# Twin gantry manipulator for a 36-stack store

**Who and why**
- An integrator wants a twin three-axis gantry manipulator with cantilevered rams for one customer's cell. People there now restack heavy round pieces by hand.
- Both tools must work at the same time, each on its own half of the store.

**Store and load**
- 36 stacks, six by six, each at least 500 mm high and up to 40 kg.
- Stacked pieces: round, flat dry tops, 114 mm across, up to 100 mm high.
- Rated load 20 kg on each tool. The heaviest pieces, up to 120 mm wide, are handled only at the front and rear edges of the store.
- A damaged stack position can be replaced alone.

**Performance**
- At least 0.5 m/s on every axis.
- Tool position repeats within 0.5 mm.
- The two gantries must not strike each other hard, even after a control fault.
- On loss of power, no ram sinks and no load drops.
- A lifting drive can be changed with its ram in place.

**Site**
- Indoors, dry, fenced. Concrete floor, level within 3 mm, may be drilled for anchors.
- Footprint at most 1.7 m wide and 2.4 m deep. Height at most 2.5 m with the tools raised.
- At most 700 kg empty.
- 230 V three-phase servo supply, 3.8 kW of motors in all, 24 V control, air at 0.6 MPa. The integrator supplies cabinet and fence.
- Electrical equipment to IEC 60204-1.

**Business**
- 30 machines a year.
- Works cost at most €40,000; dedicated tooling at most €10,000.

## Design

## What the store asks of the axes

A 114 mm piece needs a guide that it cannot jam in. I take tubes of 125 mm outside and 120 mm bore, at 155 mm pitch. Six lanes then span 775 mm.

- **X:** 775 mm plus 50 mm of stopping room at each end makes 875 mm; the stroke is 900 mm.
- **Z:** the pad travels from 968 mm above the floor down to the tube bases at 292 mm. With 30 mm of stopping room at each end that is 736 mm; the stroke is 750 mm.
- **Y:** 1,250 mm with the other bridge parked.

The suction pad decides the load case. A 20 kg load in a 10 m/s² vertical stop needs 20 × (9.81 + 10) = 396 N. A 5 m/s² horizontal stop at a friction of 0.5 needs the same. A 110 mm pad at −85 kPa holds about 750 N, and the 100 mm pad that I use 750 × (100 / 110)² = 620 N.

## Two gantries in 1.7 m

| Question | Chosen | Alternative, and why it loses |
|---|---|---|
| Track | Both bridges share one | A second pair of 100 mm track beams outside the first: 1,532 + 200 = 1,732 mm, too wide |
| Toothed drive | Rack and pinion | A driven belt or a turning screw moves one bridge only, so each side would need two; one rack serves both |
| Y drive | One 750 W motor, cross shafts, a pinion on each side | A 400 W motor on each side instead: 3.8 + 2 × 0.05 = 3.9 kW, over the limit, and two more servo drives. Drive on one side only: 1,370 N × 0.616 m = 844 Nm of skew |
| Ram guide | Rails and rack travel with the ram | Fixed rails cannot enter the tubes, so each carriage would need a stiff mast about 970 mm high as well as the ram |
| Track seats | Milled pads bedded on the welded frame | Milling a frame of 2.2 × 1.4 m needs a large machine, against the cost aim |

The second gantry is the first turned by 180°. Each gantry piece is therefore made in at least 60 a year, which serves the cost aim and justifies one extrusion die for the beam and one for the ram.

## A ram that fits down a tube

The ram carries two size 20 rails on its back and the rack on its flank. Its farthest corner, on the rack, lies √(43² + 32²) = 53.6 mm from the tool axis. The round tool plate below it has a radius of 55 mm and leads it in, with 5 mm of room in the bore.

The pad sits on a sprung stem with 30 mm of travel. A switch senses the stem's head lifting, so Z stops within that travel. Below 150 mm of ram depth, or 50 mm with a piece on the pad, X and Y stand still over the store.

The tool axis is 142 mm from the beam's centre. Ram and load, 37 kg, tip the carriage with 363 N × 0.142 m = 52 Nm. Rails 100 mm apart take this as 520 N on each pair of blocks.

The beam is a hollow 124 × 70 mm extrusion with an inertia of about 2.4 × 10⁶ mm⁴. Carriage, ram and load (56 kg, 550 N) bend it by 550 × 1,316³ / (48 × 69,000 × 2.4 × 10⁶) = 0.16 mm.

## Thrust, axis by axis

All pinions have 20 teeth of module 2, so their pitch radius is 20 mm. Moving masses are estimates. Drives are limited to 1.5 times rated torque, and the Z drives to rated torque when they push down.

| Axis | Needed in a quick stop | Rated thrust | Peak | Speed |
|---|---|---|---|---|
| Y, 750 W, 8:1 | 105 kg × 5 = 525 N | 2.4 × 8 × 0.95 / 0.02 = 910 N | 1,370 N | 780 mm/s |
| X, 400 W, 10:1 | 56 kg × 5 = 280 N | 600 N | 900 N | 620 mm/s |
| Z, 750 W, 10:1 | 37 kg × 19.8 = 733 N | 1,140 N | 1,710 N | 620 mm/s |

Peak output torques are 27, 18 and 34 Nm, against gearboxes of 40, 20 and 40 Nm.

If one Y pinion took the whole peak, its outer 6003 bearing would see 1,458 N × 51/30 = 2.5 kN. That is below its static rating of about 3.2 kN.

The Z motor has a spring-applied brake. At 2.4 Nm it holds 2.4 × 10 / 0.02 = 1,200 N against 363 N, so I leave out a counterweight. A plunger pins the raised ram while its drive is off.

## Stopping before something is hit

With 10 ms of delay, Y stops in 0.78² / (2 × 5) + 0.008 = 69 mm. Its switch trips 75 mm before the buffer. X needs 45 of 50 mm, and Z 25 of 30 mm.

Gap switches stop both bridges 150 mm before they meet; they need 138 mm. Behind them stand elastomer buffers on struts. Each takes 46 J. A loaded bridge at full speed brings ½ × 105 × 0.78² = 32 J, or about 39 J with its rotor and gears.

## Straight tracks on a welded frame

Legs and posts are 60 mm square tube. No cross tie lies below 1,100 mm, so the finished store slides in from the front.

On each track beam, a milled pad 2,060 mm long is set on jack screws by up to 3 mm each way. It is then screwed down and bedded in 5 mm of resin. One pad has a reference edge for its rail; the other rail is set parallel to it.

Each foot stands on an anchored floor plate with packing of the gauge that levels it.

## The store

Each tube is welded to a base that one M6 screw holds to a 6 mm floor. The screw is reached through the mouth, so one tube comes out alone. Steel tubes would add about 2.8 kg each, or 100 kg in all, and break the mass limit.

With 40 kg stacks, an inner bearer carries 2,354 × (338 + 183 + 28) / 300 = 4.3 kN over 926 mm. Its 203 mm overhang sees 96 Nm, or 96 / 2.09 = 46 MPa in 20 × 40 × 2 mm tube.

## Making 30 a year

| Pieces | Material | Process, and what it asks |
|---|---|---|
| Box-section tubes of frame and store | S235 | Sawn, drilled where needed, welded; most closed tubes have a vent hole |
| Track pads | S235 | Milled from bar before they meet the frame |
| Bridge beam, ram | 6063-T6 | Extruded; 1–2 mm of stock on the seats for milling |
| Carriage, end and drive plates | 6061-T6 | Milled from plate, three or more set-ups, no dies |
| Racks | C45 | Teeth cut, hardened, ground |
| Pinions | 16MnCr5 | Turned, hobbed, case-hardened, ground |
| Shafts, spacers | C45 | Turned; keyways of the stub shafts milled |
| Troughs, brackets, boxes | DC01, S235 | Laser-cut and folded |
| Stack tubes and bases | 6063-T6, 6061-T6 | Turned, welded, anodised |

Where two dowels locate one made piece on another, one enters a hole and the other a slot, which takes up the error in their distance. Guides, servos, gearboxes, couplings, bearings, buffers, chains and ejectors are bought.

## Cables and air

Cables run from a junction box on each side through the Y and X chains, both of 75 mm radius. The tightest bend in them is (75 − 5.5) / 8 = 8.7 cable diameters. A smaller chain feeds the ejector on the ram's head. Its suction valve is normally open, so the pad keeps sucking without current.

## Assembly and service

1. Weld, coat, level and anchor the frame. Slide in the finished store, shim its skids and anchor it.
2. Set and bed the pads; fit rails and racks.
3. Build each bridge on the bench and lower it onto its blocks. Set both meshes, square it, then tighten the couplings.
4. Add carriage, ram and Z drive; a jack screw sets each mesh.
5. Fit switches, chains and cables.

The open racks are greased by hand.

## Check against the brief

| Target | Verdict |
|---|---|
| 36 stacks, 500 mm, 40 kg | Met: 553 mm clear, 46 MPa in the bearers against a yield of 235 MPa |
| Pieces 100 mm high | Met: 121 mm between the tube mouths and the pad as it travels, 2 mm below its upper switch point |
| Pieces 114 mm across | Met by calculation, to be tested: on a piece against the tube wall, the 100 mm pad's lip stays 57 − 3 − 50 = 4 mm inside the piece's edge, which leaves room for tool error and for the lip's spread. A 110 mm pad would have only about 0.5 mm of overlap, which a tool 0.5 mm off uses up |
| 20 kg, 120 mm wide | Met by calculation: the controller moves a loaded tool one axis at a time, so a stop takes 396 of the pad's 620 N. All three axes stopping at once would take 396 + 20 × 7.07 / 0.5 = 679 N, more than the pad holds. Tilting of tall pieces to be tested. The piece clears the Y motor by 8 mm, and needs a surface above the deck's 325 mm. That surface isn't in the model yet; the integrator must say what stands there |
| Both tools at once | Met by calculation: with both tools over their innermost rows the buffers are 164 mm apart, outside the 150 mm gap stop. This sets the length of frame and store: with each half of the store 80 mm further in, only 164 − 160 = 4 mm would be left |
| One stack replaceable | Met: with its one screw out, the 125 mm tube lifts through a 130 mm hole in the deck |
| 0.5 m/s | Met: 620 mm/s on the slowest axes |
| Repeat within 0.5 mm | To be tested; tooth backlash is 0.1 mm |
| No hard collision | Met by calculation: a drive that still pushes adds 1,370 × 0.012 = 16 J, so a bridge brings 55 J against the 92 J of its two buffers; stops to be tested |
| Power loss | Brake margin met; suction to be tested |
| Drive change with ram in place | Met: the plunger's 8 mm pin carries 363 N at 363 / 50 = 7 MPa |
| Footprint, height | Met: 1,532 × 2,336 mm, 2,266 mm high |
| Floor within 3 mm | Met: the frame is levelled by choice of packing. The store's skids have no levelling of their own, so a kit of shims up to 3 mm thick comes with the store, to go under each leg and anchor |
| 700 kg | Met: the pieces add up to about 645 kg, 14% over the first estimate of 565 kg |
| 230 V, 3.8 kW; 24 V; 0.6 MPa | Met: 2 × (750 + 400 + 750) = 3,800 W |
| IEC 60204-1 | To be tested; frame, box and cover have their own earth leads |
| Cost, tooling | Not costed: pieces, bought parts and dies must be priced against €40,000 and €10,000 before release. Served by twin gantries of like parts, bedded pads, laser-cut sheet and only two dies |

Trade-offs, and what stays open:

- X and Y have no brakes.
- The Y couplings are rated at 25 Nm. They see 14 Nm each when the sides share the peak, but 27 Nm if one side took it all. That is too much: the Y drives' limit must come down from 1.5 to 1.3 times rated torque, which gives 24 Nm, or a larger coupling go in.
- The Z drive plate relies on screw friction. Pressing down at peak, I estimate 250 Nm against 290 Nm of grip, still to be tested. Downward, the Z drives are therefore held to rated torque: 250 / 1.5 = 167 Nm.
- Controller and drives stand in the integrator's cabinet. The limits for a loaded tool and the downward torque limit must be set there before a tool lifts a load, because without them a load could fall. A list of these settings must go with each machine; it has still to be written, and the integrator has yet to confirm them.

design.py (build123d, millimetres) builds the pieces and their assembly, and ends with product, the parts list, where each made piece names the folder of its shop programs. Its other words: bodies: what moves as one, the first standing still; joins: how the copies of a body hold; joints: a tree, each at 0 in the pose drawn; stops: copies that meet at the end of a range; couples: gears, screws, belts and cables; springs: their two ends; cables: drawn only; order: each copy with the way it comes from, and how far; show: about six seconds of the product at work; stands: false if it is held, hung or bolted down; mounted: what a wall, door or bench holds; slings: cloth or cord fast to two bodies; yearly: how many are made in a year; spec: the ratings, loads, sizes and flows of such a product; drives: what moves each axis; tools: tool points with their payload. Part 1 of 4:

FILE: design.py
"""Twin three-axis gantry with cantilevered rams: two like gantries, turned half round, share one track and serve 36 stack tubes."""
import math
from collections import namedtuple
from contextlib import contextmanager
from functools import cache

from build123d import *


EAST, WEST, NORTH, SOUTH, UP, DOWN = (1, 0, 0), (-1, 0, 0), (0, 1, 0), (0, -1, 0), (0, 0, 1), (0, 0, -1)
BOTH = (1, -1)
ON = (Align.CENTER, Align.CENTER, Align.MIN)

# ---------------------------------------------------------------- Holes and screws
PITCH = {3: 0.5, 4: 0.7, 5: 0.8, 6: 1, 8: 1.25, 12: 1.75}  # ISO 261
CLEARANCE = {3: 3.4, 4: 4.5, 5: 5.5, 6: 6.6, 8: 9, 12: 13.5}  # ISO 273
COUNTERBORE = {4: 8, 5: 9.5, 6: 11}
CAP_HEAD = {3: 5.5, 4: 7, 5: 8.5, 6: 10, 8: 13, 12: 18}  # ISO 4762
BUTTON_HEAD = {4: (7.6, 2.2), 5: (9.5, 2.75), 6: (10.5, 3.3)}  # ISO 7380
FLAT_HEAD = {4: 9, 6: 13.5}  # ISO 10642
CLINCH_HOLE, CLINCH_D, CLINCH_H, CLINCH_SHANK = 5.4, 7.9, 2, 0.9  # self-clinching nut M4
LEAD_IN, FLOAT = 0.5, 0.5
DOWEL, DOWEL_L, SHORT_DOWEL_L, PIN_PROUD = 6, 30, 20, 5  # ISO 2338 m6 in H7 holes
DOWEL_SLOT_W, DOWEL_SLOT_RUN = DOWEL + 0.02, 2  # width to +-0.02, masked, and length of the straight flanks

# A row of like holes: d wide, without any sink, entering at the points "at" along "way".
Holes = namedtuple("Holes", "kind d at way depth size pitch sink drilled along", defaults=(0, 0, 0, 0, None))


def plain(d, at, way, depth):
    return Holes("plain", d, at, way, depth)


def reamed(at, way, depth, blind=False):
    return Holes("reamed", DOWEL, at, way, depth, drilled=depth if blind else 0)


def slotted(at, way, depth, along):
    """For the second dowel of a pair: a through slot along the line of the two, which takes up the error of their distance."""
    return Holes("slotted", DOWEL_SLOT_W, at, way, depth, along=along)


def clear(size, at, way, depth, sink=0):
    return Holes("clear", CLEARANCE[size], at, way, depth, size, sink=sink)


def floating(size, at, way, depth, sink=0):
    """For a piece that is set by FLOAT each way before its screws are tightened."""
    return clear(size, at, way, depth, sink)._replace(d=size + 2 * FLOAT)


def countersunk(at, way, depth, size=4):
    return Holes("countersunk", CLEARANCE[size], at, way, depth, size)


def clinched(at, way, depth):
    """For self-clinching nuts, which sit on the face that the holes enter."""
    return Holes("clinched", CLINCH_HOLE, at, way, depth)


def tapped(size, at, way, depth, blind=False, pitch=None):
    pitch = pitch or PITCH[size]
    return Holes("tapped", size, at, way, depth, size, pitch, drilled=depth + math.ceil(2.5 * pitch) if blind else 0)


def square(half):
    return [(a * half, b * half) for a in BOTH for b in BOTH]


def bolts(circle):
    """Four holes on a pitch circle, at 45 degrees."""
    return square(round(circle / 2 * math.sqrt(0.5), 2))


def row(count, pitch, middle=0):
    return [middle + (k - (count - 1) / 2) * pitch for k in range(count)]


# ---------------------------------------------------------------- Standard parts
Guide = namedtuple("Guide", "w h height block_w block_l body_l under along across screw sink thread")
GUIDE_20 = Guide(20, 17.5, 30, 44, 77.5, 50.5, 4.6, 36, 32, 5, 8.5, 6)  # profile guide HGH20
GUIDE_25 = Guide(23, 22, 40, 48, 84, 58, 5.5, 35, 35, 6, 9, 8)  # profile guide HGH25
RAIL_PITCH, GUIDE_PLAY = 60, 0.05
Y_RAIL_HOLES, X_RAIL_HOLES, Z_RAIL_HOLES = 34, 19, 17
RAIL_L = {"Y": 2060, "X": 1150, "Z": 1000}  # every block stays on its rail with the buffer crushed
NIPPLE_D, NIPPLE_L, NIPPLE_UNDER = 6, 12, 5  # each grease nipple points outward, and ends beyond the plate on its block

MODULE, TEETH, PRESSURE, BACKLASH = 2, 20, 20, 0.1  # racks and pinions of all axes
PINION_R, TOOTH_PITCH = MODULE * TEETH / 2, math.pi * MODULE
RACK, RACK_LINE, RACK_HOLE, RACK_SINK, RACK_PITCH = 24, 22, 8, 9, 120
RACK_TEETH, TRACK_RACK_TEETH = 150, 326
RACK_SCREWS, TRACK_RACK_SCREWS = 8, 17
BORE, SEAT_D, SEAT_L = 16, 15.98, 23.5  # every keyed shaft end
KEY, KEY_L, KEY_AT, KEY_FLOOR, KEY_TOP = 5, 20, 12, 5, 10.3  # DIN 6885 A
WASHER_D, WASHER_T = 22, 2
BEARING_D, BEARING_OD, BEARING_W, BEARING_SPLIT = 17, 35, 10, 22.8  # 6003-2RS
BEARING_SEAT, BEARING_JOURNAL = BEARING_OD + 0.02, BEARING_D + 0.01  # H7 and k6; shoulders, collar, spacer and coupling hold the rings endwise
COUPLING_D, COUPLING_L, COUPLING_HUB, COUPLING_SCREW, SLIT = 42, 50, 21, 14, 1.5

Servo = namedtuple("Servo", "size length pilot circle screw shaft shaft_l")
SERVO_400 = Servo(60, 95, 50, 70, 5, 14, 30)
SERVO_750 = Servo(80, 100, 70, 90, 6, 19, 35)
SERVO_BRAKE = SERVO_750._replace(length=140)
SERVO_FLANGE, SERVO_CAP, PLUG_L, PLUG_APART, PLUG_H = 8, 26, 24, 15, 12
GEAR_PILOT, GEAR_CIRCLE, GEAR_NECK, GEAR_SHOULDER = 50, 70, 20, 21  # output face of a size 60 planetary gearbox
INLINE_L, CUBE, ANGLE_L, TWIN_SHOULDER, CUBE_FEET = 75, 86, 80, 3, 30
HUB_WALL, HUB_FROM, CLAMP_AT = 10.5, 5, 13
Y_RATIO, X_RATIO, Z_RATIO = 8, 10, 10  # each load has less than ten times the inertia of its rotor

BUFFER_D, BUFFER_L, BUFFER_FOOT, BUFFER_TIP, BUFFER_STUD = 28, 26, 22, 20, 8  # takes 46 J in 12 mm; a loaded bridge at full speed brings 39 J
SENSOR_L, SENSOR_GAP = 45, 1  # half the sensing range; set by thread and lock nut
X_OVERTRAVEL, Y_OVERTRAVEL, Z_OVERTRAVEL = 50, 75, 30  # switch to buffer; a quick stop from full speed takes 45, 69 and 25 with 10 ms of delay
FLAG_L, FLAG_W, FLAG_T, FLAG_CORNER, FLAG_SCREWS = 30, 14, 4, 2, 16
Chain = namedtuple("Chain", "w h r pitch")
BIG_CHAIN, SMALL_CHAIN = Chain(44, 26, 75, 30), Chain(30, 20, 48, 20)
GROMMET_T, GROMMET_LIP = 1.2, 2.5
CHAIN_WALL, CHAIN_SHELF, TONGUE_L, TONGUE_T, TONGUE_SCREWS = 1.5, 1, 30, 3, 16

# ---------------------------------------------------------------- Frame
FRAME_W, FRAME_D, FRAME_H = 1400, 2200, 1860
POST, WALL, CORNER, VENT = 60, 4, 6, 5
POST_X, POST_Y = (FRAME_W - POST) / 2, (FRAME_D - POST) / 2
BAR_H, LOW_BAR_TOP = 80, 1180
CROSSBAR_L, TOP_BEAM_L = FRAME_W - 2 * POST, FRAME_D - 2 * POST
BRACE_ANGLE, BRACE_RUN = 55, 215
BRACE_L = BRACE_RUN / math.cos(math.radians(BRACE_ANGLE))
FOOT_T, FOOT_IN, FOOT_OUT, FOOT_HALF, LEVELLER_X, LEVELLER_L = 12, 36, 66, 64, 48, 40
FOOT_SCREW_Y, PACKING_T, PACKING_SLOT = 48, 4, 14  # two screws draw each foot onto packing of the gauge that levels it
FLOOR_PLATE_T, FLOOR_PLATE_HALF, ANCHOR_X, ANCHOR_Y = 12, 98, 15, 82  # two M12 anchors hold each floor plate
FOOT_Z = FLOOR_PLATE_T + PACKING_T
CAP_T, CAP_INSET, GUSSET_T = 3, 2, 6

# ---------------------------------------------------------------- Track: from the top outer edge of a track beam, at its middle
TRACK_W, TRACK_H, TRACK_TOP, TRACK_WALL, TRACK_CORNER = 100, 60, 915, 6, 9
LEG_L, POST_L = TRACK_TOP - TRACK_H - FOOT_T - FOOT_Z, FRAME_H - TRACK_TOP
PAD_X, PAD_W, PAD_L, PAD_BAR, PAD_H = -75, 50, RAIL_L["Y"], 35, 33  # heights on a pad count from its underside
Y_RAIL_X, Y_RAIL_Z, Y_RACK_X, Y_RACK_Z = -42, 30, -72, 5
PAD_RELIEF, PAD_RELIEF_Z = 4, 23  # room for the pinion beside the rack
BED_T, PAD_SHIFT = 5, 3  # a pad is set by PAD_SHIFT every way on the welded frame, and then bedded in resin
PAD_MID, PAD_WASHER_D, PAD_WASHER_T, PAD_JACK_L = PAD_X + PAD_W / 2, 24, 4, 16
PAD_SCREWS = [(PAD_MID, y) for y in row(8, 270)]  # between the threads for rail and rack
PAD_JACKS = [(PAD_MID + a * 18, b * y) for a in BOTH for b in BOTH for y in (385, 925)]
DOG_X, DOG_W, DOG_L, DOG_H, DOG_SCREWS = -11, 12, 100, 55, (-35, 35)  # switch cam of a bridge; clears the trough brackets wherever the pad is set
Y_SENSOR_Z = 35
SHEET, STRIP = 2, 3  # sheet gauges; each is bent at a radius of one thickness
TROUGH_X, TROUGH_W, TROUGH_H, TROUGH_Z, TROUGH_L = 31, 58, 40, 69, 1960
BRACKET_W, BRACKET_T, BRACKET_SCREWS = 50, 4, (-18, -42)
Y_CHAIN_Z = TROUGH_Z + STRIP + BIG_CHAIN.h / 2
Y_CHAIN_FIXED, Y_CHAIN_LOOP = 130, 100
BOX_Y, BOX_L, BOX_D, BOX_H, BOX_TOP, BOX_RIM = 270, 280, 60, 200, -5, 20  # junction box
GASKET_T, GASKET_SET = 3, 2  # as cut, and under the cover
ENTRY_Y, ENTRY_L, ENTRY_W, ENTRY_H, ENTRY_PITCH = 257, 180, 44, 14, 14
TERMINAL_Y, TERMINAL_L, TERMINAL_Z, TERMINAL_H, TERMINAL_D, TERMINAL_W = 325, 102, -110, 44, 50, 6
SOCKET_Y, SOCKET_L, SOCKET_W, SOCKET_IN = 243, 120, 30, 12
STOP_BUTTON_Z, STOP_BUTTON_L = -165, 42

# ---------------------------------------------------------------- Axes, and where they stand
X_STROKE, Z_STROKE = 900, 750  # buffer to buffer
BRIDGE_Y, BRIDGE_Z, Y_SPARE = 805, 1100, 20
CARRIAGE_AT = {"rear": -440, "front": 425}
RAM_DROP = {"rear": 55, "front": 145}

# ---------------------------------------------------------------- Bridge: from the top inner edge of its beam, at its middle
BEAM_L, BEAM_W, BEAM_H, BEAM_LAND = 1160, 124, 70, 2
BEAM_SIDE, BEAM_TOP, BEAM_BOTTOM, BEAM_WEB, BEAM_BOSS, BEAM_SCREW = 8, 14, 7, 12, 14, 9  # walls
X_RAILS, X_RACK_Y, GUTTER, GUTTER_D = (12, 112), 35, (53, 101), 6
WEB_Y, X_PINION_Y = X_RACK_Y + RACK_HOLE, X_RACK_Y + RACK_LINE + PINION_R
END_T, HOUSING_D, HOUSING_FLANGE, HOUSING_T, HOUSING_CIRCLE, HOUSING_BORE = 20, 47, 70, 8, 59, 30
END_X = BEAM_L / 2 + END_T
SHAFT_Y, SHAFT_Z, SHAFT_D = 168, TRACK_TOP + BED_T + Y_RACK_Z + RACK_LINE + PINION_R - BRIDGE_Z, 25
STUB_X, STUB_COLLAR = BEAM_L / 2 - END_T, 21
Y_PINION_X = FRAME_W / 2 + Y_RACK_X - RACK
SHAFT_FROM = CUBE / 2 + TWIN_SHOULDER + COUPLING_L
SHAFT_L = STUB_X - COUPLING_L - SHAFT_FROM
SADDLE_Y, SADDLE_W, SADDLE_T, Y_BLOCK_APART = 40, 98, 20, 210
SADDLE_L = 2 * (TOP_BEAM_L / 2 - BUFFER_L - Y_SPARE - BRIDGE_Y - SADDLE_Y)
SADDLE_Z = TRACK_TOP + BED_T + Y_RAIL_Z + GUIDE_25.height - BRIDGE_Z
SADDLE_SCREWS, SADDLE_DOWELS, Y_BUFFER_X = (-85, -30, 30, 85), (-57, 57), 680
Y_JACK_Z = -88  # edge of the end plate over the bearing housing
STRUT_D, STRUT_L, STRUT_STUD, STRUT_FLATS, STRUT_FLAT_L = 25, 55, 12, 22, 12  # with their buffers crushed the bridges' Z drives stay apart
STRUT_REACH = SADDLE_L / 2 - SADDLE_Y + STRUT_L + BUFFER_L
Y_STROKE = Y_SPARE + 2 * (BRIDGE_Y - STRUT_REACH)  # from the posts to the other bridge, where that is parked
GAP_W, GAP_H, GAP_Y, GAP_FOOT, GAP_SCREWS = 60, 48, -38, 28, [(a * 18, -22) for a in BOTH]  # bracket of a gap switch
GAP_X, GAP_Z, GAP_D, GAP_L, GAP_NOSE, GAP_NUT = 15, 30, 18, 60, 12, 4  # off centre, so that the beam meets the solid half of the bracket opposite
HANGER_T = -BEAM_H - SHAFT_Z - CUBE / 2
HANGER_SCREWS, HANGER_DOWELS = [(a * 54, y) for a in BOTH for y in (WEB_Y, 117)], [(a * 30, WEB_Y) for a in BOTH]
TRAY_L, TRAY_W, TRAY_Z, TRAY_RIM, TRAY_SCREWS = 1150, 90, -64, -8, [(x, -36) for x in row(4, 330)]
TRAY_SLOT = (160, 162, 70, 36)
X_CHAIN_Y, X_CHAIN_Z = 168, TRAY_Z + SHEET + BIG_CHAIN.h / 2
X_CHAIN_FIXED, X_CHAIN_MOVING, X_CHAIN_LOOP = -20, -15, -265
Y_ARM_Y, Y_ARM_W, Y_ARM_T, Y_ARM_SCREWS = 79, 54, 6, [(y, -38) for y in (66, 92)]
Y_ARM_TOP = TRACK_TOP + Y_CHAIN_Z + 2 * BIG_CHAIN.r - BIG_CHAIN.h / 2 - BRIDGE_Z
Y_CHAIN_MOVING = Y_ARM_Y - TONGUE_L / 2

# ---------------------------------------------------------------- Carriage: the bridge's axes, from the middle of the ram
PLATE_T, X_BLOCK_APART, BLOCK_SINK, HEAD_SINK = 15, 140, 8, 5.5
DECK_HALF, DECK_STOP = 110, BEAM_L / 2 - BUFFER_L - X_STROKE / 2
DECK_Y, DECK_BACK, DECK_Z = -15, 138, GUIDE_20.height
DECK_TOP, DECK_MID = DECK_Z + PLATE_T, DECK_Z + PLATE_T / 2
MOUNT_T, MOUNT_HALF, MOUNT_Y = 10, 47, (40, 134)  # the X gearbox stands on a plate that sets its mesh
MOUNT_TOP, MOUNT_SCREWS, X_SHOULDER = DECK_TOP + MOUNT_T, [(a * 39, y) for a in BOTH for y in (52, 112)], GEAR_SHOULDER + MOUNT_T
FACE_Y, FACE_TOP, FACE_MID = DECK_Y - PLATE_T, 256, DECK_Y - PLATE_T / 2
RIB_X, TOE_Y, TOE_END, TOE_H = 49, 62, 80, 15
RIB_MID = RIB_X + PLATE_T / 2
EDGE_SCREWS, EDGE_DOWELS, RIB_SCREWS = (-102, -70, 70, 102), (-30, 30), (95, 165)
DRIVE_SCREWS, DRIVE_TOES, HOOK_Y = (67, 172), (TOE_Y, 112), (146, 160)  # all clear of the Z motor
DRIVE_DOWEL_Z, DRIVE_SLOT_L, DRIVE_SLOT_W, DRIVE_SLOT_DEPTH = 120, 10, DOWEL + 0.3, 8  # backs up the screws' grip; its play lets the drive plate stand on the carriage plate and slide into mesh
Z_RAIL_X, Z_BLOCKS, Z_PINION_Z = 23, (73, 213), 115
X_SENSORS, Z_SENSORS, Z_SENSOR_Y = [(60, -20), (90, -44)], (64, 172), -79
WINDOW = [(70, 58), (101, 58), (70, 165)]
Z_STOP_W, Z_STOP_D, Z_STOP_H, Z_STOP_Y, Z_STOP_SCREWS = 30, 31, 20, -33, (-7.5, 7.5)  # the stops bear on the ram plate's edges
LOCK_Z, LOCK_D, LOCK_PITCH, LOCK_L, LOCK_PIN = 143, 16, 1.5, 44, 8  # pins the raised ram while its drive is serviced
MAST_HALF, MAST_FLANGE, MAST_FROM, MAST_TAB, MAST_SCREWS = 30, 40, 105, 60, [(x, z) for x in (-16, 12) for z in (115, 171)]
HUB_X, HUB_Z, HUB_L, HUB_W, HUB_H, HUB_PITCH = -11, 375, 172, 30, 20, 18  # sensor distribution box
X_ARM_HALF, X_ARM_T, X_ARM_SCREWS = 32, 4, (-18, 18)
X_ARM_TOP = X_CHAIN_Z + 2 * BIG_CHAIN.r - BIG_CHAIN.h / 2
Z_CHAIN_X, Z_CHAIN_FIXED, Z_CHAIN_LOOP, Z_CHAIN_MOVING = -63, 630, 1025, 1030
Z_CHAIN_Y = DECK_Y + STRIP + SMALL_CHAIN.h / 2

# ---------------------------------------------------------------- Ram: the carriage's axes, from the ram's foot
RAM_L, RAM_HALF, RAM_D = 1100, 33, 50
RAM_Y, RAM_TOP_Z = FACE_Y - GUIDE_20.height, DECK_Z - Z_STOP_H - BUFFER_L
RAM_LAND, RAM_RELIEF = 1, 4  # milling stock on the seats of rails and rack, and room for the pinion beside the rack
Z_RACK_X, Z_RACK_Y, Z_RACK_Z, Z_RAIL_Z = -19, -88, 500, 535
Z_PINION_Y = Z_RACK_Y - RACK_LINE - PINION_R
RAM_VOID = (-14, 21, -90, -70)  # holds the stem's head against turning; way of the vacuum hose and the touch switch's lead
RAM_SCREWS = [(25, -69), (-25, -69), (25, -101), (-9, -101)]
Z_DOG_Z, Z_DOG_Y = FACE_TOP + Z_STOP_H + BUFFER_L - RAM_TOP_Z + Z_STROKE, RAM_Y + RAM_LAND
Z_DOG_W, Z_DOG_D, Z_DOG_H, Z_DOG_SCREWS = 30, 37, RAM_L - Z_DOG_Z, (-8, 8)  # bears against the ram head
Z_ARM_SCREWS, Z_ARM_W = [(-70, z) for z in (1007, 1039)], 50
HEAD_T, HEAD_X, HEAD_Y, HOOD_H, HOOD_SCREWS = 20, (-41, 63), (-122, -48), 82, (-112, -58)
EJECTOR_X, EJECTOR_L, EJECTOR_W, EJECTOR_H, EJECTOR_Y, EJECTOR_SCREWS = 11, 92, 48, 36, -86, (-29, 51)
TOOL_Y, TOOL_D, TOOL_T, TOOL_EDGE, TOOL_LEAD = -80, 110, 14, 1, 4  # suction head
BOSS_D, BUSH_D, BUSH_OD, BUSH_L = 25, 16, 20, 30  # ISO 2795
PLUNGE = 30  # the stem gives way so far when the pad lands; Z stops within it
SEAL_D, SEAL_T, ORING_D, ORING_CORD, ORING_ROOM = 15.5, 1.5, 7, 1.5, 1.15  # DIN 7603 A; ISO 3601
SUCKER_Z = -BUSH_L - PLUNGE
STEM_D, STEM_L, STEM_SIZE, STEM_THREAD, DUCT = BUSH_D - 0.05, -SUCKER_Z - SEAL_T, 12, 14, 5
STEM_HEAD, STEM_HEAD_H, STEM_FLATS, STEM_PORT = 24, 8, 18, 40
SUCKER_D, SUCKER_L, SUCKER_BOSS, FITTING_L = 100, 26, 10, 18  # holds 620 N at -85 kPa; 20 kg needs 400 N in a quick stop of one axis, at a friction of 0.5
SPRING_D, SPRING_WIRE, SPRING_COILS, SPRING_FREE, SPRING_L = 32, 2.5, 5, 62, SUCKER_BOSS - SUCKER_Z - TOOL_T  # 19 N at rest, 110 N pushed in
TOUCH, TOUCH_L, TOUCH_Y, TOUCH_Z, TOUCH_SCREWS, TOUCH_EXIT = 8, 40, -81, 1, (14, 34), (12, 1050)  # sees the stem's head leave its seat

# ---------------------------------------------------------------- Tray of stack tubes
STAND_W, STAND_D, STAND_TOP, STAND_BOTTOM, STAND_FLOOR, FLOOR_T = 930, 1260, 325, 130, 285, 6
LEDGE_W, LEDGE_H, LEDGE_Z = 25, 50, 270
SKID_W, SKID_H, SKID_L, SKID_X = 20, 40, 1880, 260
BEARERS, SKID_ANCHORS = (-530, -230, 230, 530), row(2, 1360)
LIGHT_WALL, LIGHT_CORNER = 2, 3
STAND_LEG_L = STAND_FLOOR - FLOOR_T - 2 * SKID_H
TUBE_D, TUBE_WALL, TUBE_TOP, TUBE_PITCH, TUBE_GROUP = 125, 2.5, 845, 155, 347  # with both tools over the innermost rows the strut buffers are 164 apart
TUBE_PASS = TUBE_D + 5  # the deck's holes pass the weld bead round a tube's base
TUBES = [(x, y) for b in BOTH for y in row(3, TUBE_PITCH, b * TUBE_GROUP) for x in row(6, TUBE_PITCH)]
BASE_FLANGE, BASE_T, BASE_D, TUBE_BORE = 4, 7, TUBE_D - 2 * TUBE_WALL - 0.4, TUBE_D - 2 * TUBE_WALL  # each tube is screwed to the floor by its base
TUBE_L, MOUTH_D, MOUTH_L = TUBE_TOP - STAND_FLOOR - BASE_FLANGE, 123, 4

# ---------------------------------------------------------------- Worked-out places
Y_SENSOR = BRIDGE_Y + Y_SPARE + SADDLE_Y + DOG_L / 2 - Y_OVERTRAVEL
BRACKETS = (Y_SENSOR, 470, -145, -Y_SENSOR)
X_FLAGS = [[(at, z) for at in row(2, FLAG_L, x + a * (X_STROKE / 2 - X_OVERTRAVEL + FLAG_L))] for a, (x, z) in zip((-1, 1), X_SENSORS)]
Z_FLAGS = [*row(2, FLAG_L, Z_SENSORS[0] - RAM_TOP_Z + Z_OVERTRAVEL - FLAG_L), *row(2, FLAG_L, Z_SENSORS[1] - RAM_TOP_Z + Z_STROKE - Z_OVERTRAVEL + FLAG_L)]
BLOCK_PIN = (GUIDE_20.block_w + DOWEL) / 2  # two pins locate each plate on the blocks of one rail
X_BLOCKS = [(a * X_BLOCK_APART / 2, y) for y in X_RAILS for a in BOTH]
BEAM_SCREWS = [(y, z) for y in (BEAM_SCREW, BEAM_W - BEAM_SCREW) for z in (-BEAM_SCREW, BEAM_SCREW - BEAM_H)]
BEAM_DOWELS = [(WEB_Y, -20), (WEB_Y, -54)]
BOX_BOTTOM, BOX_MID, BOX_END = BOX_TOP - BOX_H, BOX_TOP - BOX_H / 2, BOX_Y + BOX_L / 2
BOX_SCREWS = [(y, z) for y in row(2, BOX_L - 60, BOX_Y) for z in (-33, -48)]
BOX_WINDOW, COVER = (0, 0, BOX_L - 2 * BOX_RIM, BOX_H - 2 * BOX_RIM), (0, 0, BOX_L - 4 * SHEET, BOX_H)
COVER_SCREWS = [(x, b * (BOX_H - BOX_RIM) / 2) for x in row(3, 115) for b in BOTH]
ENTRY_SCREWS = [(TROUGH_X, y) for y in row(2, ENTRY_L - 16, ENTRY_Y)]
SOCKET_SCREWS = [(TROUGH_X + a * 14, y) for a in BOTH for y in row(2, SOCKET_L + 20, SOCKET_Y)]
TERMINAL_SCREWS = [(y, TERMINAL_Z) for y in row(2, TERMINAL_L - 12, TERMINAL_Y)]
EARTH, FRAME_EARTH, COVER_EARTH, EARTH_WINDOW = (240, -165), (355, -33), (-95, -45), 36
LUG_T, LUG_L, LOCK_T = 1, 16, 0.5

# Lines in the big chains: diameter, jacket, place across the chain and toward the middle of its loop
# A shelf parts the layers, and a divider parts motor cables from encoder and signal cables; the tightest bend is 8.7 diameters.
LAYER = 5.5
LINES = {
    "X power": (7.5, "orange rubber", -15.5, -LAYER), "Z power": (8, "orange rubber", -6, -LAYER),
    "X encoder": (6, "green rubber", 4.5, -LAYER), "Z encoder": (6, "green rubber", 13, -LAYER),
    "Y power": (7.5, "orange rubber", -15.5, LAYER), "air": (6, "blue plastic", -6, LAYER),
    "Y encoder": (6, "green rubber", 4.5, LAYER), "signals": (6, "grey rubber", 11.5, LAYER),
    "gap switch": (4, "black rubber", 17.5, LAYER),
}
LEAD_D = 3.5
*ENTRY_ROW, SENSOR_ENTRY_Y = row(len(LINES) + 1, ENTRY_PITCH, ENTRY_Y)
ENTRIES = {name: (TROUGH_X + 0.8 * line[2], y) for (name, line), y in zip(LINES.items(), ENTRY_ROW)}
SENSOR_ENTRY = (TROUGH_X + 12, SENSOR_ENTRY_Y)
ENTRY_SLOT = (TROUGH_X, ENTRY_Y, 38, 140)
TROUGH_SLOT = (TROUGH_X, ENTRY_Y - 10, 38, 140)


def block_holes(guide):
    return [(a * guide.along / 2, b * guide.across / 2) for a in BOTH for b in BOTH]


def tongue(end, way=1):
    """Where the two screws of a chain's end lie along it."""
    return row(2, TONGUE_SCREWS, end + way * TONGUE_L / 2)


def rail_holes(guide, count):
    return floating(guide.screw, [(x, 0, guide.h) for x in row(count, RAIL_PITCH)], DOWN, guide.h, guide.sink)


def rack_holes(count):
    return clear(6, [(x, RACK, RACK_HOLE) for x in row(count, RACK_PITCH)], SOUTH, RACK, RACK_SINK)


# ---------------------------------------------------------------- Outlines of plates: corners, each with its radius
PACKING_SIDE = [(FOOT_IN, FOOT_SCREW_Y - PACKING_SLOT / 2, 2), (-PACKING_SLOT / 2, FOOT_SCREW_Y - PACKING_SLOT / 2, 6), (-PACKING_SLOT / 2, FOOT_SCREW_Y + PACKING_SLOT / 2, 6), (FOOT_IN, FOOT_SCREW_Y + PACKING_SLOT / 2, 2), (FOOT_IN, FOOT_HALF, 2), (-FOOT_IN, FOOT_HALF, 4)]
DECK_SIDE = [(DECK_HALF, DECK_Y, 2), (DECK_HALF, X_PINION_Y - 24, 4), (DECK_STOP, X_PINION_Y - 14, 7), (DECK_STOP, X_PINION_Y + 14, 7), (DECK_HALF, X_PINION_Y + 24, 4), (DECK_HALF, DECK_BACK, 6)]
Z_STOP_SIDE = [(Z_STOP_W / 2, DECK_Y, 1), (Z_STOP_W / 2, Z_STOP_Y - 3, 4), (8, DECK_Y - Z_STOP_D, 4)]
OUTLINES = {
    "Foot": [(-FOOT_IN, -FOOT_HALF, 4), (FOOT_OUT, -FOOT_HALF, 8), (FOOT_OUT, FOOT_HALF, 8), (-FOOT_IN, FOOT_HALF, 4)],
    "Floor plate": [(-FOOT_IN, -FLOOR_PLATE_HALF, 8), (FOOT_OUT, -FLOOR_PLATE_HALF, 8), (FOOT_OUT, FLOOR_PLATE_HALF, 8), (-FOOT_IN, FLOOR_PLATE_HALF, 8)],
    "Foot packing": [*PACKING_SIDE, *[(x, -y, r) for x, y, r in reversed(PACKING_SIDE)]],
    "Track gusset": [(0, -8, 0), (0, -55, 0), (-6, -55, 0), (-34, -6, 0), (-34, 0, 0), (-8, 0, 0)],
    "Saddle": [(0, -SADDLE_L / 2, 2), (SADDLE_W, -SADDLE_L / 2, 6), (SADDLE_W, SADDLE_L / 2, 6), (0, SADDLE_L / 2, 2)],
    "End plate": [(-58, -114, 4), (108, -114, 12), (138, -169, 12), (204, -169, 20), (204, Y_JACK_Z, 12), (126, Y_JACK_Z, 12), (126, 6, 8), (102, 14, 7), (96, 54, 8), (58, 54, 8), (-2, 4, 8), (-2, -60, 12), (-58, -86, 8)],
    "Gearbox hanger": [(-65, 30, 6), (65, 30, 6), (65, 128, 10), (43, 150, 12), (43, 211, 6), (-43, 211, 6), (-43, 150, 12), (-65, 128, 10)],
    "Carriage plate": [*DECK_SIDE, *[(-x, y, r) for x, y, r in reversed(DECK_SIDE)]],
    "Gearbox plate": [(-MOUNT_HALF, MOUNT_Y[0], 4), (MOUNT_HALF, MOUNT_Y[0], 4), (MOUNT_HALF, MOUNT_Y[1], 4), (-MOUNT_HALF, MOUNT_Y[1], 4)],
    "Ram plate": [(48, DECK_Z, 7), (48, -32, 6), (72, -32, 7), (72, -58, 6), (DECK_HALF, -58, 6), (DECK_HALF, 62, 10), (66, FACE_TOP, 4), (-RIB_X, FACE_TOP, 2), (-RIB_X, DECK_TOP + 1, 7), (-DECK_HALF, DECK_TOP + 1, 2), (-DECK_HALF, DECK_Z, 2)],
    "Rib": [(DECK_Y, DECK_TOP, 2), (TOE_END, DECK_TOP, 2), (TOE_END, DECK_TOP + TOE_H, 4), (48, DECK_TOP + TOE_H, 7), (5, 185, 6), (DECK_Y, 185, 2)],
    "Drive plate": [(-4, DECK_TOP, 2), (HOOK_Y[0], DECK_TOP, 6.5), (HOOK_Y[0], DECK_Z, 2), (HOOK_Y[1], DECK_Z, 1), (HOOK_Y[1], DECK_TOP + TOE_H, 4), (48, DECK_TOP + TOE_H, 7), (-8, 188, 10), (-92, 188, 10), (-112, 160, 12), (-174, 160, 8), (-174, 54, 8), (-15, 54, 8)],
    "Ram head": [(HEAD_X[0], HEAD_Y[0], 6), (HEAD_X[1], HEAD_Y[0], 6), (HEAD_X[1], HEAD_Y[1], 6), (HEAD_X[0], HEAD_Y[1], 6)],
    "Ram dog": [(-Z_DOG_W / 2, 0, 2), (Z_DOG_W / 2, 0, 2), (Z_DOG_W / 2, Z_DOG_H, 2), (-Z_DOG_W / 2, Z_DOG_H, 2)],
    "Bridge dog": [(-DOG_W / 2, -DOG_L / 2, 1), (DOG_W / 2, -DOG_L / 2, 1), (DOG_W / 2, DOG_L / 2, 1), (-DOG_W / 2, DOG_L / 2, 1)],
    "Ram stop": [*Z_STOP_SIDE, *[(-x, y, r) for x, y, r in reversed(Z_STOP_SIDE)]],
}
WINDOW_R = 4.5

# Extruded sections, as they leave the die: outline and voids
BEAM_SECTION = [(0, -BEAM_H), (BEAM_W, -BEAM_H), (BEAM_W, BEAM_LAND), (GUTTER[1], BEAM_LAND), (GUTTER[1], -GUTTER_D), (GUTTER[0], -GUTTER_D), (GUTTER[0], BEAM_LAND), (0, BEAM_LAND)]
BEAM_VOIDS = [[(web, BEAM_BOTTOM - BEAM_H), (web, -BEAM_TOP), (side + a * BEAM_BOSS, -BEAM_TOP), (side, -BEAM_TOP - BEAM_BOSS), (side, BEAM_BOTTOM - BEAM_H + BEAM_BOSS), (side + a * BEAM_BOSS, BEAM_BOTTOM - BEAM_H)]
              for a, side, web in ((1, BEAM_SIDE, WEB_Y - BEAM_WEB / 2), (-1, BEAM_W - BEAM_SIDE, WEB_Y + BEAM_WEB / 2))]
BEAM_SEATS = [(0, X_RAILS[0] + GUIDE_20.w / 2), (X_RACK_Y, GUTTER[0]), (GUTTER[1], BEAM_W)]
RAM_SECTION = [(-RAM_HALF, RAM_Y + RAM_LAND), (-RAM_HALF, Z_RACK_Y - RAM_LAND), (Z_RACK_X - RAM_LAND, Z_RACK_Y - RAM_LAND), (Z_RACK_X - RAM_LAND, RAM_Y - RAM_D + RAM_RELIEF), (Z_RACK_X + RAM_RELIEF / 2, RAM_Y - RAM_D + RAM_RELIEF), (Z_RACK_X + RAM_RELIEF / 2, RAM_Y - RAM_D), (RAM_HALF - 2, RAM_Y - RAM_D), (RAM_HALF, RAM_Y - RAM_D + 2), (RAM_HALF, RAM_Y + RAM_LAND)]
RAM_VOIDS = [[(x + a * cut * k, y + b * cut * (1 - k)) for x, y, a, b, first, cut in ((RAM_VOID[0], RAM_VOID[2], 1, 1, 0, 3), (RAM_VOID[1], RAM_VOID[2], -1, 1, 1, 3), (RAM_VOID[1], RAM_VOID[3], -1, -1, 0, 7), (RAM_VOID[0], RAM_VOID[3], 1, -1, 1, 3)) for k in (first, 1 - first)]]
RAM_SEATS = [(-RAM_HALF, GUIDE_20.w / 2 - Z_RAIL_X), (Z_RAIL_X - GUIDE_20.w / 2, RAM_HALF)]

# Folded pieces: the plane of their section, its centre line, the gauge, and from where to where they run along the plane's normal
Fold = namedtuple("Fold", "plane line t start end")
ALONG_Y = Plane((0, 0, 0), x_dir=WEST, z_dir=NORTH)


def across_y(points):
    """Points (x, z) as seen on a plane that looks along y."""
    return [(-x, z) for x, z in points]


Z_ARM_Y = Z_CHAIN_Y - 2 * SMALL_CHAIN.r + SMALL_CHAIN.h / 2 + STRIP / 2
FOLDS = {
    "Trough": Fold(ALONG_Y, across_y([(TROUGH_X + a * (TROUGH_W - STRIP) / 2, z) for a, z in ((-1, TROUGH_Z + TROUGH_H), (-1, TROUGH_Z + STRIP / 2), (1, TROUGH_Z + STRIP / 2), (1, TROUGH_Z + TROUGH_H))]), STRIP, -TROUGH_L / 2, TROUGH_L / 2),
    "Trough bracket": Fold(ALONG_Y, across_y([(BRACKET_T / 2, -53), (BRACKET_T / 2, TROUGH_Z - BRACKET_T / 2), (TROUGH_X + TROUGH_W / 2 - 4, TROUGH_Z - BRACKET_T / 2)]), BRACKET_T, -BRACKET_W / 2, BRACKET_W / 2),
    "Junction box": Fold(ALONG_Y, across_y([(BOX_D - SHEET, BOX_TOP - SHEET / 2), (SHEET / 2, BOX_TOP - SHEET / 2), (SHEET / 2, BOX_BOTTOM + SHEET / 2), (BOX_D - SHEET, BOX_BOTTOM + SHEET / 2)]), SHEET, *row(2, BOX_L - 2 * SHEET, BOX_Y)),
    "Box front": Fold(Plane.XY, [(x, BOX_Y + b * (BOX_L - SHEET) / 2) for x, b in ((0, -1), (BOX_D - SHEET / 2, -1), (BOX_D - SHEET / 2, 1), (0, 1))], SHEET, BOX_BOTTOM, BOX_TOP),
    "Switch bracket": Fold(Plane.YZ, [(GAP_Y + GAP_FOOT, STRIP / 2), (GAP_Y + STRIP / 2, STRIP / 2), (GAP_Y + STRIP / 2, GAP_H)], STRIP, -GAP_W / 2, GAP_W / 2),
    "X chain arm": Fold(Plane.YZ, [(DECK_BACK + X_ARM_T / 2, DECK_Z), (DECK_BACK + X_ARM_T / 2, X_ARM_TOP - X_ARM_T / 2), (X_CHAIN_Y + BIG_CHAIN.w / 2, X_ARM_TOP - X_ARM_T / 2)], X_ARM_T, -X_ARM_HALF, X_ARM_HALF),
    "Chain tray": Fold(Plane.YZ, [(BEAM_W + SHEET / 2, TRAY_RIM), (BEAM_W + SHEET / 2, TRAY_Z + SHEET / 2), (BEAM_W + TRAY_W - SHEET / 2, TRAY_Z + SHEET / 2), (BEAM_W + TRAY_W - SHEET / 2, TRAY_RIM)], SHEET, -TRAY_L / 2, TRAY_L / 2),
    "Y chain arm": Fold(ALONG_Y, across_y([(Y_ARM_T / 2, -54), (Y_ARM_T / 2, Y_ARM_TOP - Y_ARM_T / 2), (FRAME_W / 2 + TROUGH_X + BIG_CHAIN.w / 2 - END_X, Y_ARM_TOP - Y_ARM_T / 2)]), Y_ARM_T, Y_ARM_Y - Y_ARM_W / 2, Y_ARM_Y + Y_ARM_W / 2),
    "Mast": Fold(Plane.XY, [(-MAST_HALF, DECK_Y + STRIP / 2), (MAST_HALF - STRIP / 2, DECK_Y + STRIP / 2), (MAST_HALF - STRIP / 2, DECK_Y + MAST_FLANGE)], STRIP, MAST_FROM, Z_CHAIN_FIXED),
    "Z chain arm": Fold(Plane.XY, [(-RAM_HALF - STRIP / 2, RAM_Y - 2), (-RAM_HALF - STRIP / 2, Z_ARM_Y), (Z_CHAIN_X - SMALL_CHAIN.w / 2, Z_ARM_Y)], STRIP, Z_CHAIN_MOVING - TONGUE_L - 2, Z_CHAIN_MOVING - TONGUE_L - 2 + Z_ARM_W),
    "Head hood": Fold(ALONG_Y, across_y([(HEAD_X[0] - SHEET / 2, 0), (HEAD_X[0] - SHEET / 2, HOOD_H - SHEET / 2), (HEAD_X[1] + SHEET / 2, HOOD_H - SHEET / 2), (HEAD_X[1] + SHEET / 2, 0)]), SHEET, *HEAD_Y),
    "Tray deck": Fold(Plane.YZ, [(a * (STAND_D - SHEET) / 2, z) for a, z in ((-1, STAND_BOTTOM), (-1, STAND_TOP - SHEET / 2), (1, STAND_TOP - SHEET / 2), (1, STAND_BOTTOM))], SHEET, -STAND_W / 2, STAND_W / 2),
}
MAST_TAB_X = Z_CHAIN_X - SMALL_CHAIN.w / 2
MAST_EAR = [(-MAST_HALF, Z_CHAIN_FIXED), (MAST_TAB_X, Z_CHAIN_FIXED), (MAST_TAB_X, Z_CHAIN_FIXED - MAST_TAB), (-MAST_HALF, Z_CHAIN_FIXED - 2 * MAST_TAB)]

# ---------------------------------------------------------------- The holes of each piece
HOLES = {
    "Foot": {
        "leveller": tapped(12, [(LEVELLER_X, 0, FOOT_T)], DOWN, FOOT_T),
        "screws": clear(12, [(0, b * FOOT_SCREW_Y, FOOT_T) for b in BOTH], DOWN, FOOT_T)},
    "Floor plate": {
        "foot": tapped(12, [(0, b * FOOT_SCREW_Y, FLOOR_PLATE_T) for b in BOTH], DOWN, FLOOR_PLATE_T),
        "anchors": clear(12, [(ANCHOR_X, b * ANCHOR_Y, FLOOR_PLATE_T) for b in BOTH], DOWN, FLOOR_PLATE_T)},
    "Leg": {"vent": plain(VENT, [(0, POST / 2, 40)], SOUTH, WALL)},
    "Post": {"vent": plain(VENT, [(0, -POST / 2, 40)], NORTH, WALL)},
    "Crossbar": {"vent": plain(VENT, [(0, 0, -BAR_H / 2)], UP, WALL)},
    "Top beam": {"vent": plain(VENT, [(0, 0, -BAR_H / 2)], UP, WALL)},
    "Brace": {"vent": plain(VENT, [(0, 0, POST / 2)], DOWN, WALL)},
    "Track beam": {
        "brackets": tapped(6, [(0, y, z) for y in BRACKETS for z in BRACKET_SCREWS], WEST, TRACK_WALL),
        "box": tapped(6, [(0, y, z) for y, z in BOX_SCREWS], WEST, TRACK_WALL),
        "earth": tapped(4, [(0, *FRAME_EARTH)], WEST, TRACK_WALL),
        "pad": plain(8 + 2 * PAD_SHIFT, [(x, y, 0) for x, y in PAD_SCREWS], DOWN, TRACK_WALL),
        "washers": plain(PAD_WASHER_D + 1, [(x, y, -TRACK_H) for x, y in PAD_SCREWS], UP, TRACK_WALL),
        "jacks": tapped(6, [(x, y, 0) for x, y in PAD_JACKS], DOWN, TRACK_WALL),
        "keys": plain(10, [(x, y, -TRACK_H) for x, y in PAD_JACKS], UP, TRACK_WALL)},
    "Track pad": {
        "rail": tapped(6, [(Y_RAIL_X, y, Y_RAIL_Z) for y in row(Y_RAIL_HOLES, RAIL_PITCH)], DOWN, 14, True),
        "rack": tapped(6, [(Y_RACK_X, y, Y_RACK_Z + RACK_HOLE) for y in row(TRACK_RACK_SCREWS, RACK_PITCH)], EAST, 12, True),
        "beam": tapped(8, [(x, y, 0) for x, y in PAD_SCREWS], UP, 20, True)},
    "Trough bracket": {
        "beam": clear(6, [(BRACKET_T, 0, z) for z in BRACKET_SCREWS], WEST, BRACKET_T),
        "sensor": tapped(8, [(BRACKET_T, 0, Y_SENSOR_Z)], WEST, BRACKET_T, pitch=1),
        "trough": clinched([(TROUGH_X, b * 10, TROUGH_Z - BRACKET_T) for b in BOTH], UP, BRACKET_T)},
    "Trough": {
        "brackets": countersunk([(TROUGH_X, y + b * 10, TROUGH_Z + STRIP) for y in BRACKETS for b in BOTH], DOWN, STRIP),
        "chain": clinched([(TROUGH_X, y, TROUGH_Z) for y in tongue(Y_CHAIN_FIXED)], UP, STRIP)},
    "Junction box": {
        "beam": clear(6, [(SHEET, y, z) for y, z in BOX_SCREWS], WEST, SHEET),
        "frame earth": plain(EARTH_WINDOW, [(SHEET, FRAME_EARTH[0] - 12, FRAME_EARTH[1])], WEST, SHEET),
        "entry": clinched([(x, y, BOX_TOP - SHEET) for x, y in ENTRY_SCREWS], UP, SHEET),
        "socket": clinched([(x, y, BOX_BOTTOM + SHEET) for x, y in SOCKET_SCREWS], DOWN, SHEET),
        "terminals": clinched([(0, y, z) for y, z in (*TERMINAL_SCREWS, EARTH)], EAST, SHEET)},
    "Box front": {
        "cover": clinched([(BOX_D - SHEET, BOX_Y + x, BOX_MID + y) for x, y in COVER_SCREWS], EAST, SHEET),
        "button": plain(22.3, [(BOX_D / 2, BOX_END, STOP_BUTTON_Z)], SOUTH, SHEET)},  # IEC 60947-5-1 panel hole
    "Box gasket": {"screws": clear(4, [(x, y, GASKET_T) for x, y in COVER_SCREWS], DOWN, GASKET_T)},
    "Box cover": {
        "box": clear(4, [(x, y, SHEET) for x, y in COVER_SCREWS], DOWN, SHEET),
        "earth": plain(4, [(*COVER_EARTH, SHEET)], DOWN, SHEET)},
    "Bridge beam": {
        "rails": tapped(5, [(x, y, 0) for y in X_RAILS for x in row(X_RAIL_HOLES, RAIL_PITCH)], DOWN, 12.5, True),
        "rack": tapped(6, [(x, WEB_Y, 0) for x in row(RACK_SCREWS, RACK_PITCH)], DOWN, 12, True),
        "hanger": tapped(6, [(x, y, -BEAM_H) for x, y in HANGER_SCREWS], UP, 14, True),
        "hanger dowels": reamed([(x, y, -BEAM_H) for x, y in HANGER_DOWELS], UP, 14, True),
        "tray": tapped(5, [(x, BEAM_W, z) for x, z in TRAY_SCREWS], SOUTH, BEAM_SIDE),
        "upper flags": tapped(4, [(x, 0, z) for flag, z in X_FLAGS[0] for x in row(2, FLAG_SCREWS, flag)], NORTH, 7.5, True),
        "lower flags": tapped(4, [(x, 0, z) for flag, z in X_FLAGS[1] for x in row(2, FLAG_SCREWS, flag)], NORTH, BEAM_SIDE),
        **{f"end {a}": tapped(8, [(a * BEAM_L / 2, y, z) for y, z in BEAM_SCREWS], (-a, 0, 0), 17, True) for a in BOTH},
        **{f"dowels {a}": reamed([(a * BEAM_L / 2, y, z) for y, z in BEAM_DOWELS], (-a, 0, 0), 14, True) for a in BOTH}},
    "End plate": {
        "beam": clear(8, [(END_T / 2, y, z) for y, z in BEAM_SCREWS], WEST, END_T),
        "saddle": clear(8, [(END_T / 2, SADDLE_Y + y, SADDLE_Z + SADDLE_T / 2) for y in SADDLE_SCREWS], WEST, END_T),
        "beam dowel": reamed([(END_T / 2, *BEAM_DOWELS[1])], WEST, END_T),
        "beam dowel slot": slotted([(END_T / 2, *BEAM_DOWELS[0])], WEST, END_T, UP),
        "saddle dowel": reamed([(END_T / 2, SADDLE_Y + SADDLE_DOWELS[1], SADDLE_Z + SADDLE_T / 2)], WEST, END_T),
        "saddle dowel slot": slotted([(END_T / 2, SADDLE_Y + SADDLE_DOWELS[0], SADDLE_Z + SADDLE_T / 2)], WEST, END_T, NORTH),
        "jack": tapped(6, [(0, SHAFT_Y, Y_JACK_Z)], DOWN, Y_JACK_Z - SHAFT_Z - HOUSING_D / 2),
        "housing": tapped(5, [(END_T / 2, SHAFT_Y + y, SHAFT_Z + z) for y, z in bolts(HOUSING_CIRCLE)], WEST, END_T),
        "arm": tapped(5, [(END_T / 2, y, z) for y, z in Y_ARM_SCREWS], WEST, END_T),
        "buffer": tapped(6, [(END_T / 2, X_PINION_Y, DECK_MID)], WEST, END_T)},
    "Saddle": {
        "blocks": clear(6, [(FRAME_W / 2 + Y_RAIL_X - END_X + x, b * Y_BLOCK_APART / 2 + y, SADDLE_T) for b in BOTH for y, x in block_holes(GUIDE_25)], DOWN, SADDLE_T, 7),
        "dog": clear(6, [(FRAME_W / 2 + DOG_X - END_X, y, SADDLE_T) for y in DOG_SCREWS], DOWN, SADDLE_T, 7),
        "edge": tapped(8, [(0, y, SADDLE_T / 2) for y in SADDLE_SCREWS], EAST, 17, True),
        "dowels": reamed([(0, y, SADDLE_T / 2) for y in SADDLE_DOWELS], EAST, 14, True),
        "bracket": tapped(5, [(SADDLE_W / 2 + x, b * (SADDLE_Y - y), SADDLE_T) for x, y in GAP_SCREWS for b in BOTH], DOWN, SADDLE_T),
        **{f"buffer {b}": tapped(6, [(Y_BUFFER_X - END_X, b * SADDLE_L / 2, SADDLE_T / 2)], (0, -b, 0), 14, True) for b in BOTH}},
    "Buffer strut": {"buffer": tapped(6, [(0, 0, STRUT_L)], DOWN, 10, True)},
    "Switch bracket": {
        "saddle": clear(5, [(x, y, STRIP) for x, y in GAP_SCREWS], DOWN, STRIP),
        "switch": plain(GAP_D + 0.5, [(GAP_X, GAP_Y, GAP_Z)], NORTH, STRIP)},
    "Bridge dog": {"saddle": tapped(6, [(0, y, 0) for y in DOG_SCREWS], DOWN, 14, True)},
    "Gearbox hanger": {
        "beam": clear(6, [(x, y, -HANGER_T) for x, y in HANGER_SCREWS], UP, HANGER_T, 7),
        "dowel": reamed([(*HANGER_DOWELS[1], 0)], DOWN, HANGER_T),
        "dowel slot": slotted([(*HANGER_DOWELS[0], 0)], DOWN, HANGER_T, EAST),
        "gearbox": clear(6, [(x, SHAFT_Y + y, 0) for x, y in square(CUBE_FEET)], DOWN, HANGER_T, 7)},
    "Bearing housing": {"plate": floating(5, [(x, y, -HOUSING_T) for x, y in bolts(HOUSING_CIRCLE)], UP, HOUSING_T)},
    "Stub shaft": {"end": tapped(5, [(0, 0, Y_PINION_X - STUB_X + SEAT_L)], DOWN, 12, True)},

    "Chain tray": {
        "beam": clear(5, [(x, BEAM_W + SHEET, z) for x, z in TRAY_SCREWS], SOUTH, SHEET),
        "driver": plain(14, [(x, BEAM_W + TRAY_W, z) for x, z in TRAY_SCREWS], SOUTH, SHEET),
        "chain": clinched([(x, X_CHAIN_Y, TRAY_Z) for x in tongue(X_CHAIN_FIXED)], UP, SHEET)},
    "Y chain arm": {
        "plate": clear(5, [(Y_ARM_T, y, z) for y, z in Y_ARM_SCREWS], WEST, Y_ARM_T),
        "chain": tapped(4, [(FRAME_W / 2 + TROUGH_X - END_X, y, Y_ARM_TOP) for y in tongue(Y_CHAIN_MOVING)], DOWN, Y_ARM_T)},
    "Switch flag": {"screws": countersunk([(x, 0, FLAG_T) for x in row(2, FLAG_SCREWS)], DOWN, FLAG_T)},
    "Carriage plate": {
        "blocks": clear(5, [(x + u, y + v, DECK_TOP) for x, y in X_BLOCKS for u, v in block_holes(GUIDE_20)], DOWN, PLATE_T, BLOCK_SINK),
        "pins": reamed([(a * X_BLOCK_APART / 2, X_RAILS[0] + BLOCK_PIN, DECK_Z) for a in BOTH], UP, PLATE_T),
        "mount": tapped(6, [(x, y, DECK_TOP) for x, y in MOUNT_SCREWS], DOWN, PLATE_T),
        "toes": tapped(6, [(RIB_MID, TOE_Y, DECK_TOP), *[(-RIB_MID, y, DECK_TOP) for y in DRIVE_TOES]], DOWN, PLATE_T),
        "arm": tapped(5, [(x, DECK_BACK, DECK_MID) for x in X_ARM_SCREWS], SOUTH, 10, True),
        "edge": tapped(6, [(x, DECK_Y, DECK_MID) for x in EDGE_SCREWS], NORTH, 17, True),
        "dowels": reamed([(x, DECK_Y, DECK_MID) for x in EDGE_DOWELS], NORTH, 18, True)},
    "Gearbox plate": {
        "gearbox": clear(5, [(x, X_PINION_Y + y, DECK_TOP) for x, y in bolts(GEAR_CIRCLE)], UP, MOUNT_T, HEAD_SINK),
        "deck": floating(6, [(x, y, MOUNT_TOP) for x, y in MOUNT_SCREWS], DOWN, MOUNT_T)},
    "X chain arm": {
        "plate": clear(5, [(x, DECK_BACK + X_ARM_T, DECK_MID) for x in X_ARM_SCREWS], SOUTH, X_ARM_T),
        "jack": tapped(6, [(0, DECK_BACK + X_ARM_T, DECK_TOP + MOUNT_T / 2)], SOUTH, X_ARM_T),
        "chain": tapped(4, [(x, X_CHAIN_Y, X_ARM_TOP) for x in tongue(X_CHAIN_MOVING)], DOWN, X_ARM_T)},
    "Ram plate": {
        "blocks": clear(5, [(a * Z_RAIL_X + v, DECK_Y, z + u) for a in BOTH for z in Z_BLOCKS for u, v in block_holes(GUIDE_20)], SOUTH, PLATE_T, BLOCK_SINK),
        "pins": reamed([(Z_RAIL_X + BLOCK_PIN, FACE_Y, z) for z in Z_BLOCKS], NORTH, PLATE_T),
        "deck": clear(6, [(x, FACE_Y, DECK_MID) for x in EDGE_SCREWS], NORTH, PLATE_T),
        "dowel": reamed([(EDGE_DOWELS[0], DECK_Y, DECK_MID)], SOUTH, PLATE_T),
        "dowel slot": slotted([(EDGE_DOWELS[1], DECK_Y, DECK_MID)], SOUTH, PLATE_T, EAST),
        "rib": clear(6, [(RIB_MID, FACE_Y, z) for z in RIB_SCREWS], NORTH, PLATE_T),
        "mast": tapped(5, [(x, DECK_Y, z) for x, z in MAST_SCREWS], SOUTH, PLATE_T),
        "sensors": tapped(8, [(x, DECK_Y, z) for x, z in X_SENSORS], SOUTH, PLATE_T, pitch=1),
        "lock": tapped(LOCK_D, [(0, DECK_Y, LOCK_Z)], SOUTH, PLATE_T, pitch=LOCK_PITCH),
        "lower stop": tapped(6, [(x, FACE_MID, DECK_Z) for x in Z_STOP_SCREWS], UP, 14, True),
        "upper stop": tapped(6, [(x, FACE_MID, FACE_TOP) for x in Z_STOP_SCREWS], DOWN, 14, True),
        "drive": tapped(6, [(-RIB_X, FACE_MID, z) for z in DRIVE_SCREWS], EAST, 17, True),
        "drive dowel": reamed([(-RIB_X, FACE_MID, DRIVE_DOWEL_Z)], EAST, 15, True)},
    "Rib": {
        "face": tapped(6, [(RIB_MID, DECK_Y, z) for z in RIB_SCREWS], NORTH, 17, True),
        "toe": clear(6, [(RIB_MID, TOE_Y, DECK_TOP + TOE_H)], DOWN, TOE_H)},
    "Drive plate": {
        "gearbox": clear(5, [(-RIB_X, Z_PINION_Y + y, Z_PINION_Z + z) for y, z in bolts(GEAR_CIRCLE)], WEST, PLATE_T, HEAD_SINK),
        "sensors": tapped(8, [(-RIB_X, Z_SENSOR_Y, z) for z in Z_SENSORS], WEST, PLATE_T, pitch=1),
        "face": floating(6, [(-RIB_X - PLATE_T, FACE_MID, z) for z in DRIVE_SCREWS], EAST, PLATE_T),
        "toe": floating(6, [(-RIB_MID, y, DECK_TOP + TOE_H) for y in DRIVE_TOES], DOWN, TOE_H),
        "jack": tapped(6, [(-RIB_MID, HOOK_Y[1], DECK_MID)], SOUTH, HOOK_Y[1] - HOOK_Y[0] + 2)},
    "Ram stop": {
        "plate": clear(6, [(x, FACE_MID, Z_STOP_H) for x in Z_STOP_SCREWS], DOWN, Z_STOP_H, 7),
        "buffer": tapped(6, [(0, Z_STOP_Y, Z_STOP_H)], DOWN, Z_STOP_H)},
    "Mast": {
        "plate": clear(5, [(x, DECK_Y + STRIP, z) for x, z in MAST_SCREWS], SOUTH, STRIP),
        "lock": plain(LOCK_D + 1, [(0, DECK_Y + STRIP, LOCK_Z)], SOUTH, STRIP),
        "hub": clinched([(HUB_X, DECK_Y, z) for z in row(2, HUB_L - 14, HUB_Z)], NORTH, STRIP),
        "chain": clinched([(Z_CHAIN_X, DECK_Y, z) for z in tongue(Z_CHAIN_FIXED, -1)], NORTH, STRIP)},
    "Ram": {
        "rails": tapped(5, [(a * Z_RAIL_X, RAM_Y, z) for a in BOTH for z in row(Z_RAIL_HOLES, RAIL_PITCH, Z_RAIL_Z)], SOUTH, 12.5, True),
        "rack": tapped(6, [(Z_RACK_X, Z_RACK_Y - RACK_HOLE, z) for z in row(RACK_SCREWS, RACK_PITCH, Z_RACK_Z)], EAST, 12, True),
        "flags": tapped(4, [(-RAM_HALF, Z_SENSOR_Y, z) for flag in Z_FLAGS for z in row(2, FLAG_SCREWS, flag)], EAST, 7.5, True),
        "arm": tapped(5, [(-RAM_HALF, y, z) for y, z in Z_ARM_SCREWS], EAST, 10.5, True),
        "dog": tapped(6, [(x, Z_DOG_Y, Z_DOG_Z + Z_DOG_H / 2) for x in Z_DOG_SCREWS], SOUTH, Z_DOG_Y - RAM_VOID[3]),
        "lock": plain(LOCK_PIN + 0.5, [(0, Z_DOG_Y, LOCK_Z - RAM_TOP_Z + Z_OVERTRAVEL)], SOUTH, Z_DOG_Y - RAM_VOID[3]),
        "switch": clear(3, [(RAM_HALF, TOUCH_Y, z) for z in TOUCH_SCREWS], WEST, RAM_HALF - RAM_VOID[1]),
        "lead": plain(6, [(TOUCH_EXIT[0], RAM_Y - RAM_D, TOUCH_EXIT[1])], NORTH, RAM_VOID[2] - RAM_Y + RAM_D),
        "foot": tapped(6, [(x, y, 0) for x, y in RAM_SCREWS], UP, 15, True),
        "head": tapped(6, [(x, y, RAM_L) for x, y in RAM_SCREWS], DOWN, 14, True)},
    "Ram dog": {"ram": clear(6, [(x, Z_DOG_D, Z_DOG_H / 2) for x in Z_DOG_SCREWS], SOUTH, Z_DOG_D, 6.5)},
    "Z chain arm": {
        "ram": clear(5, [(-RAM_HALF - STRIP, y, z) for y, z in Z_ARM_SCREWS], EAST, STRIP),
        "chain": clinched([(Z_CHAIN_X, Z_ARM_Y + STRIP / 2, z) for z in tongue(Z_CHAIN_MOVING, -1)], SOUTH, STRIP)},
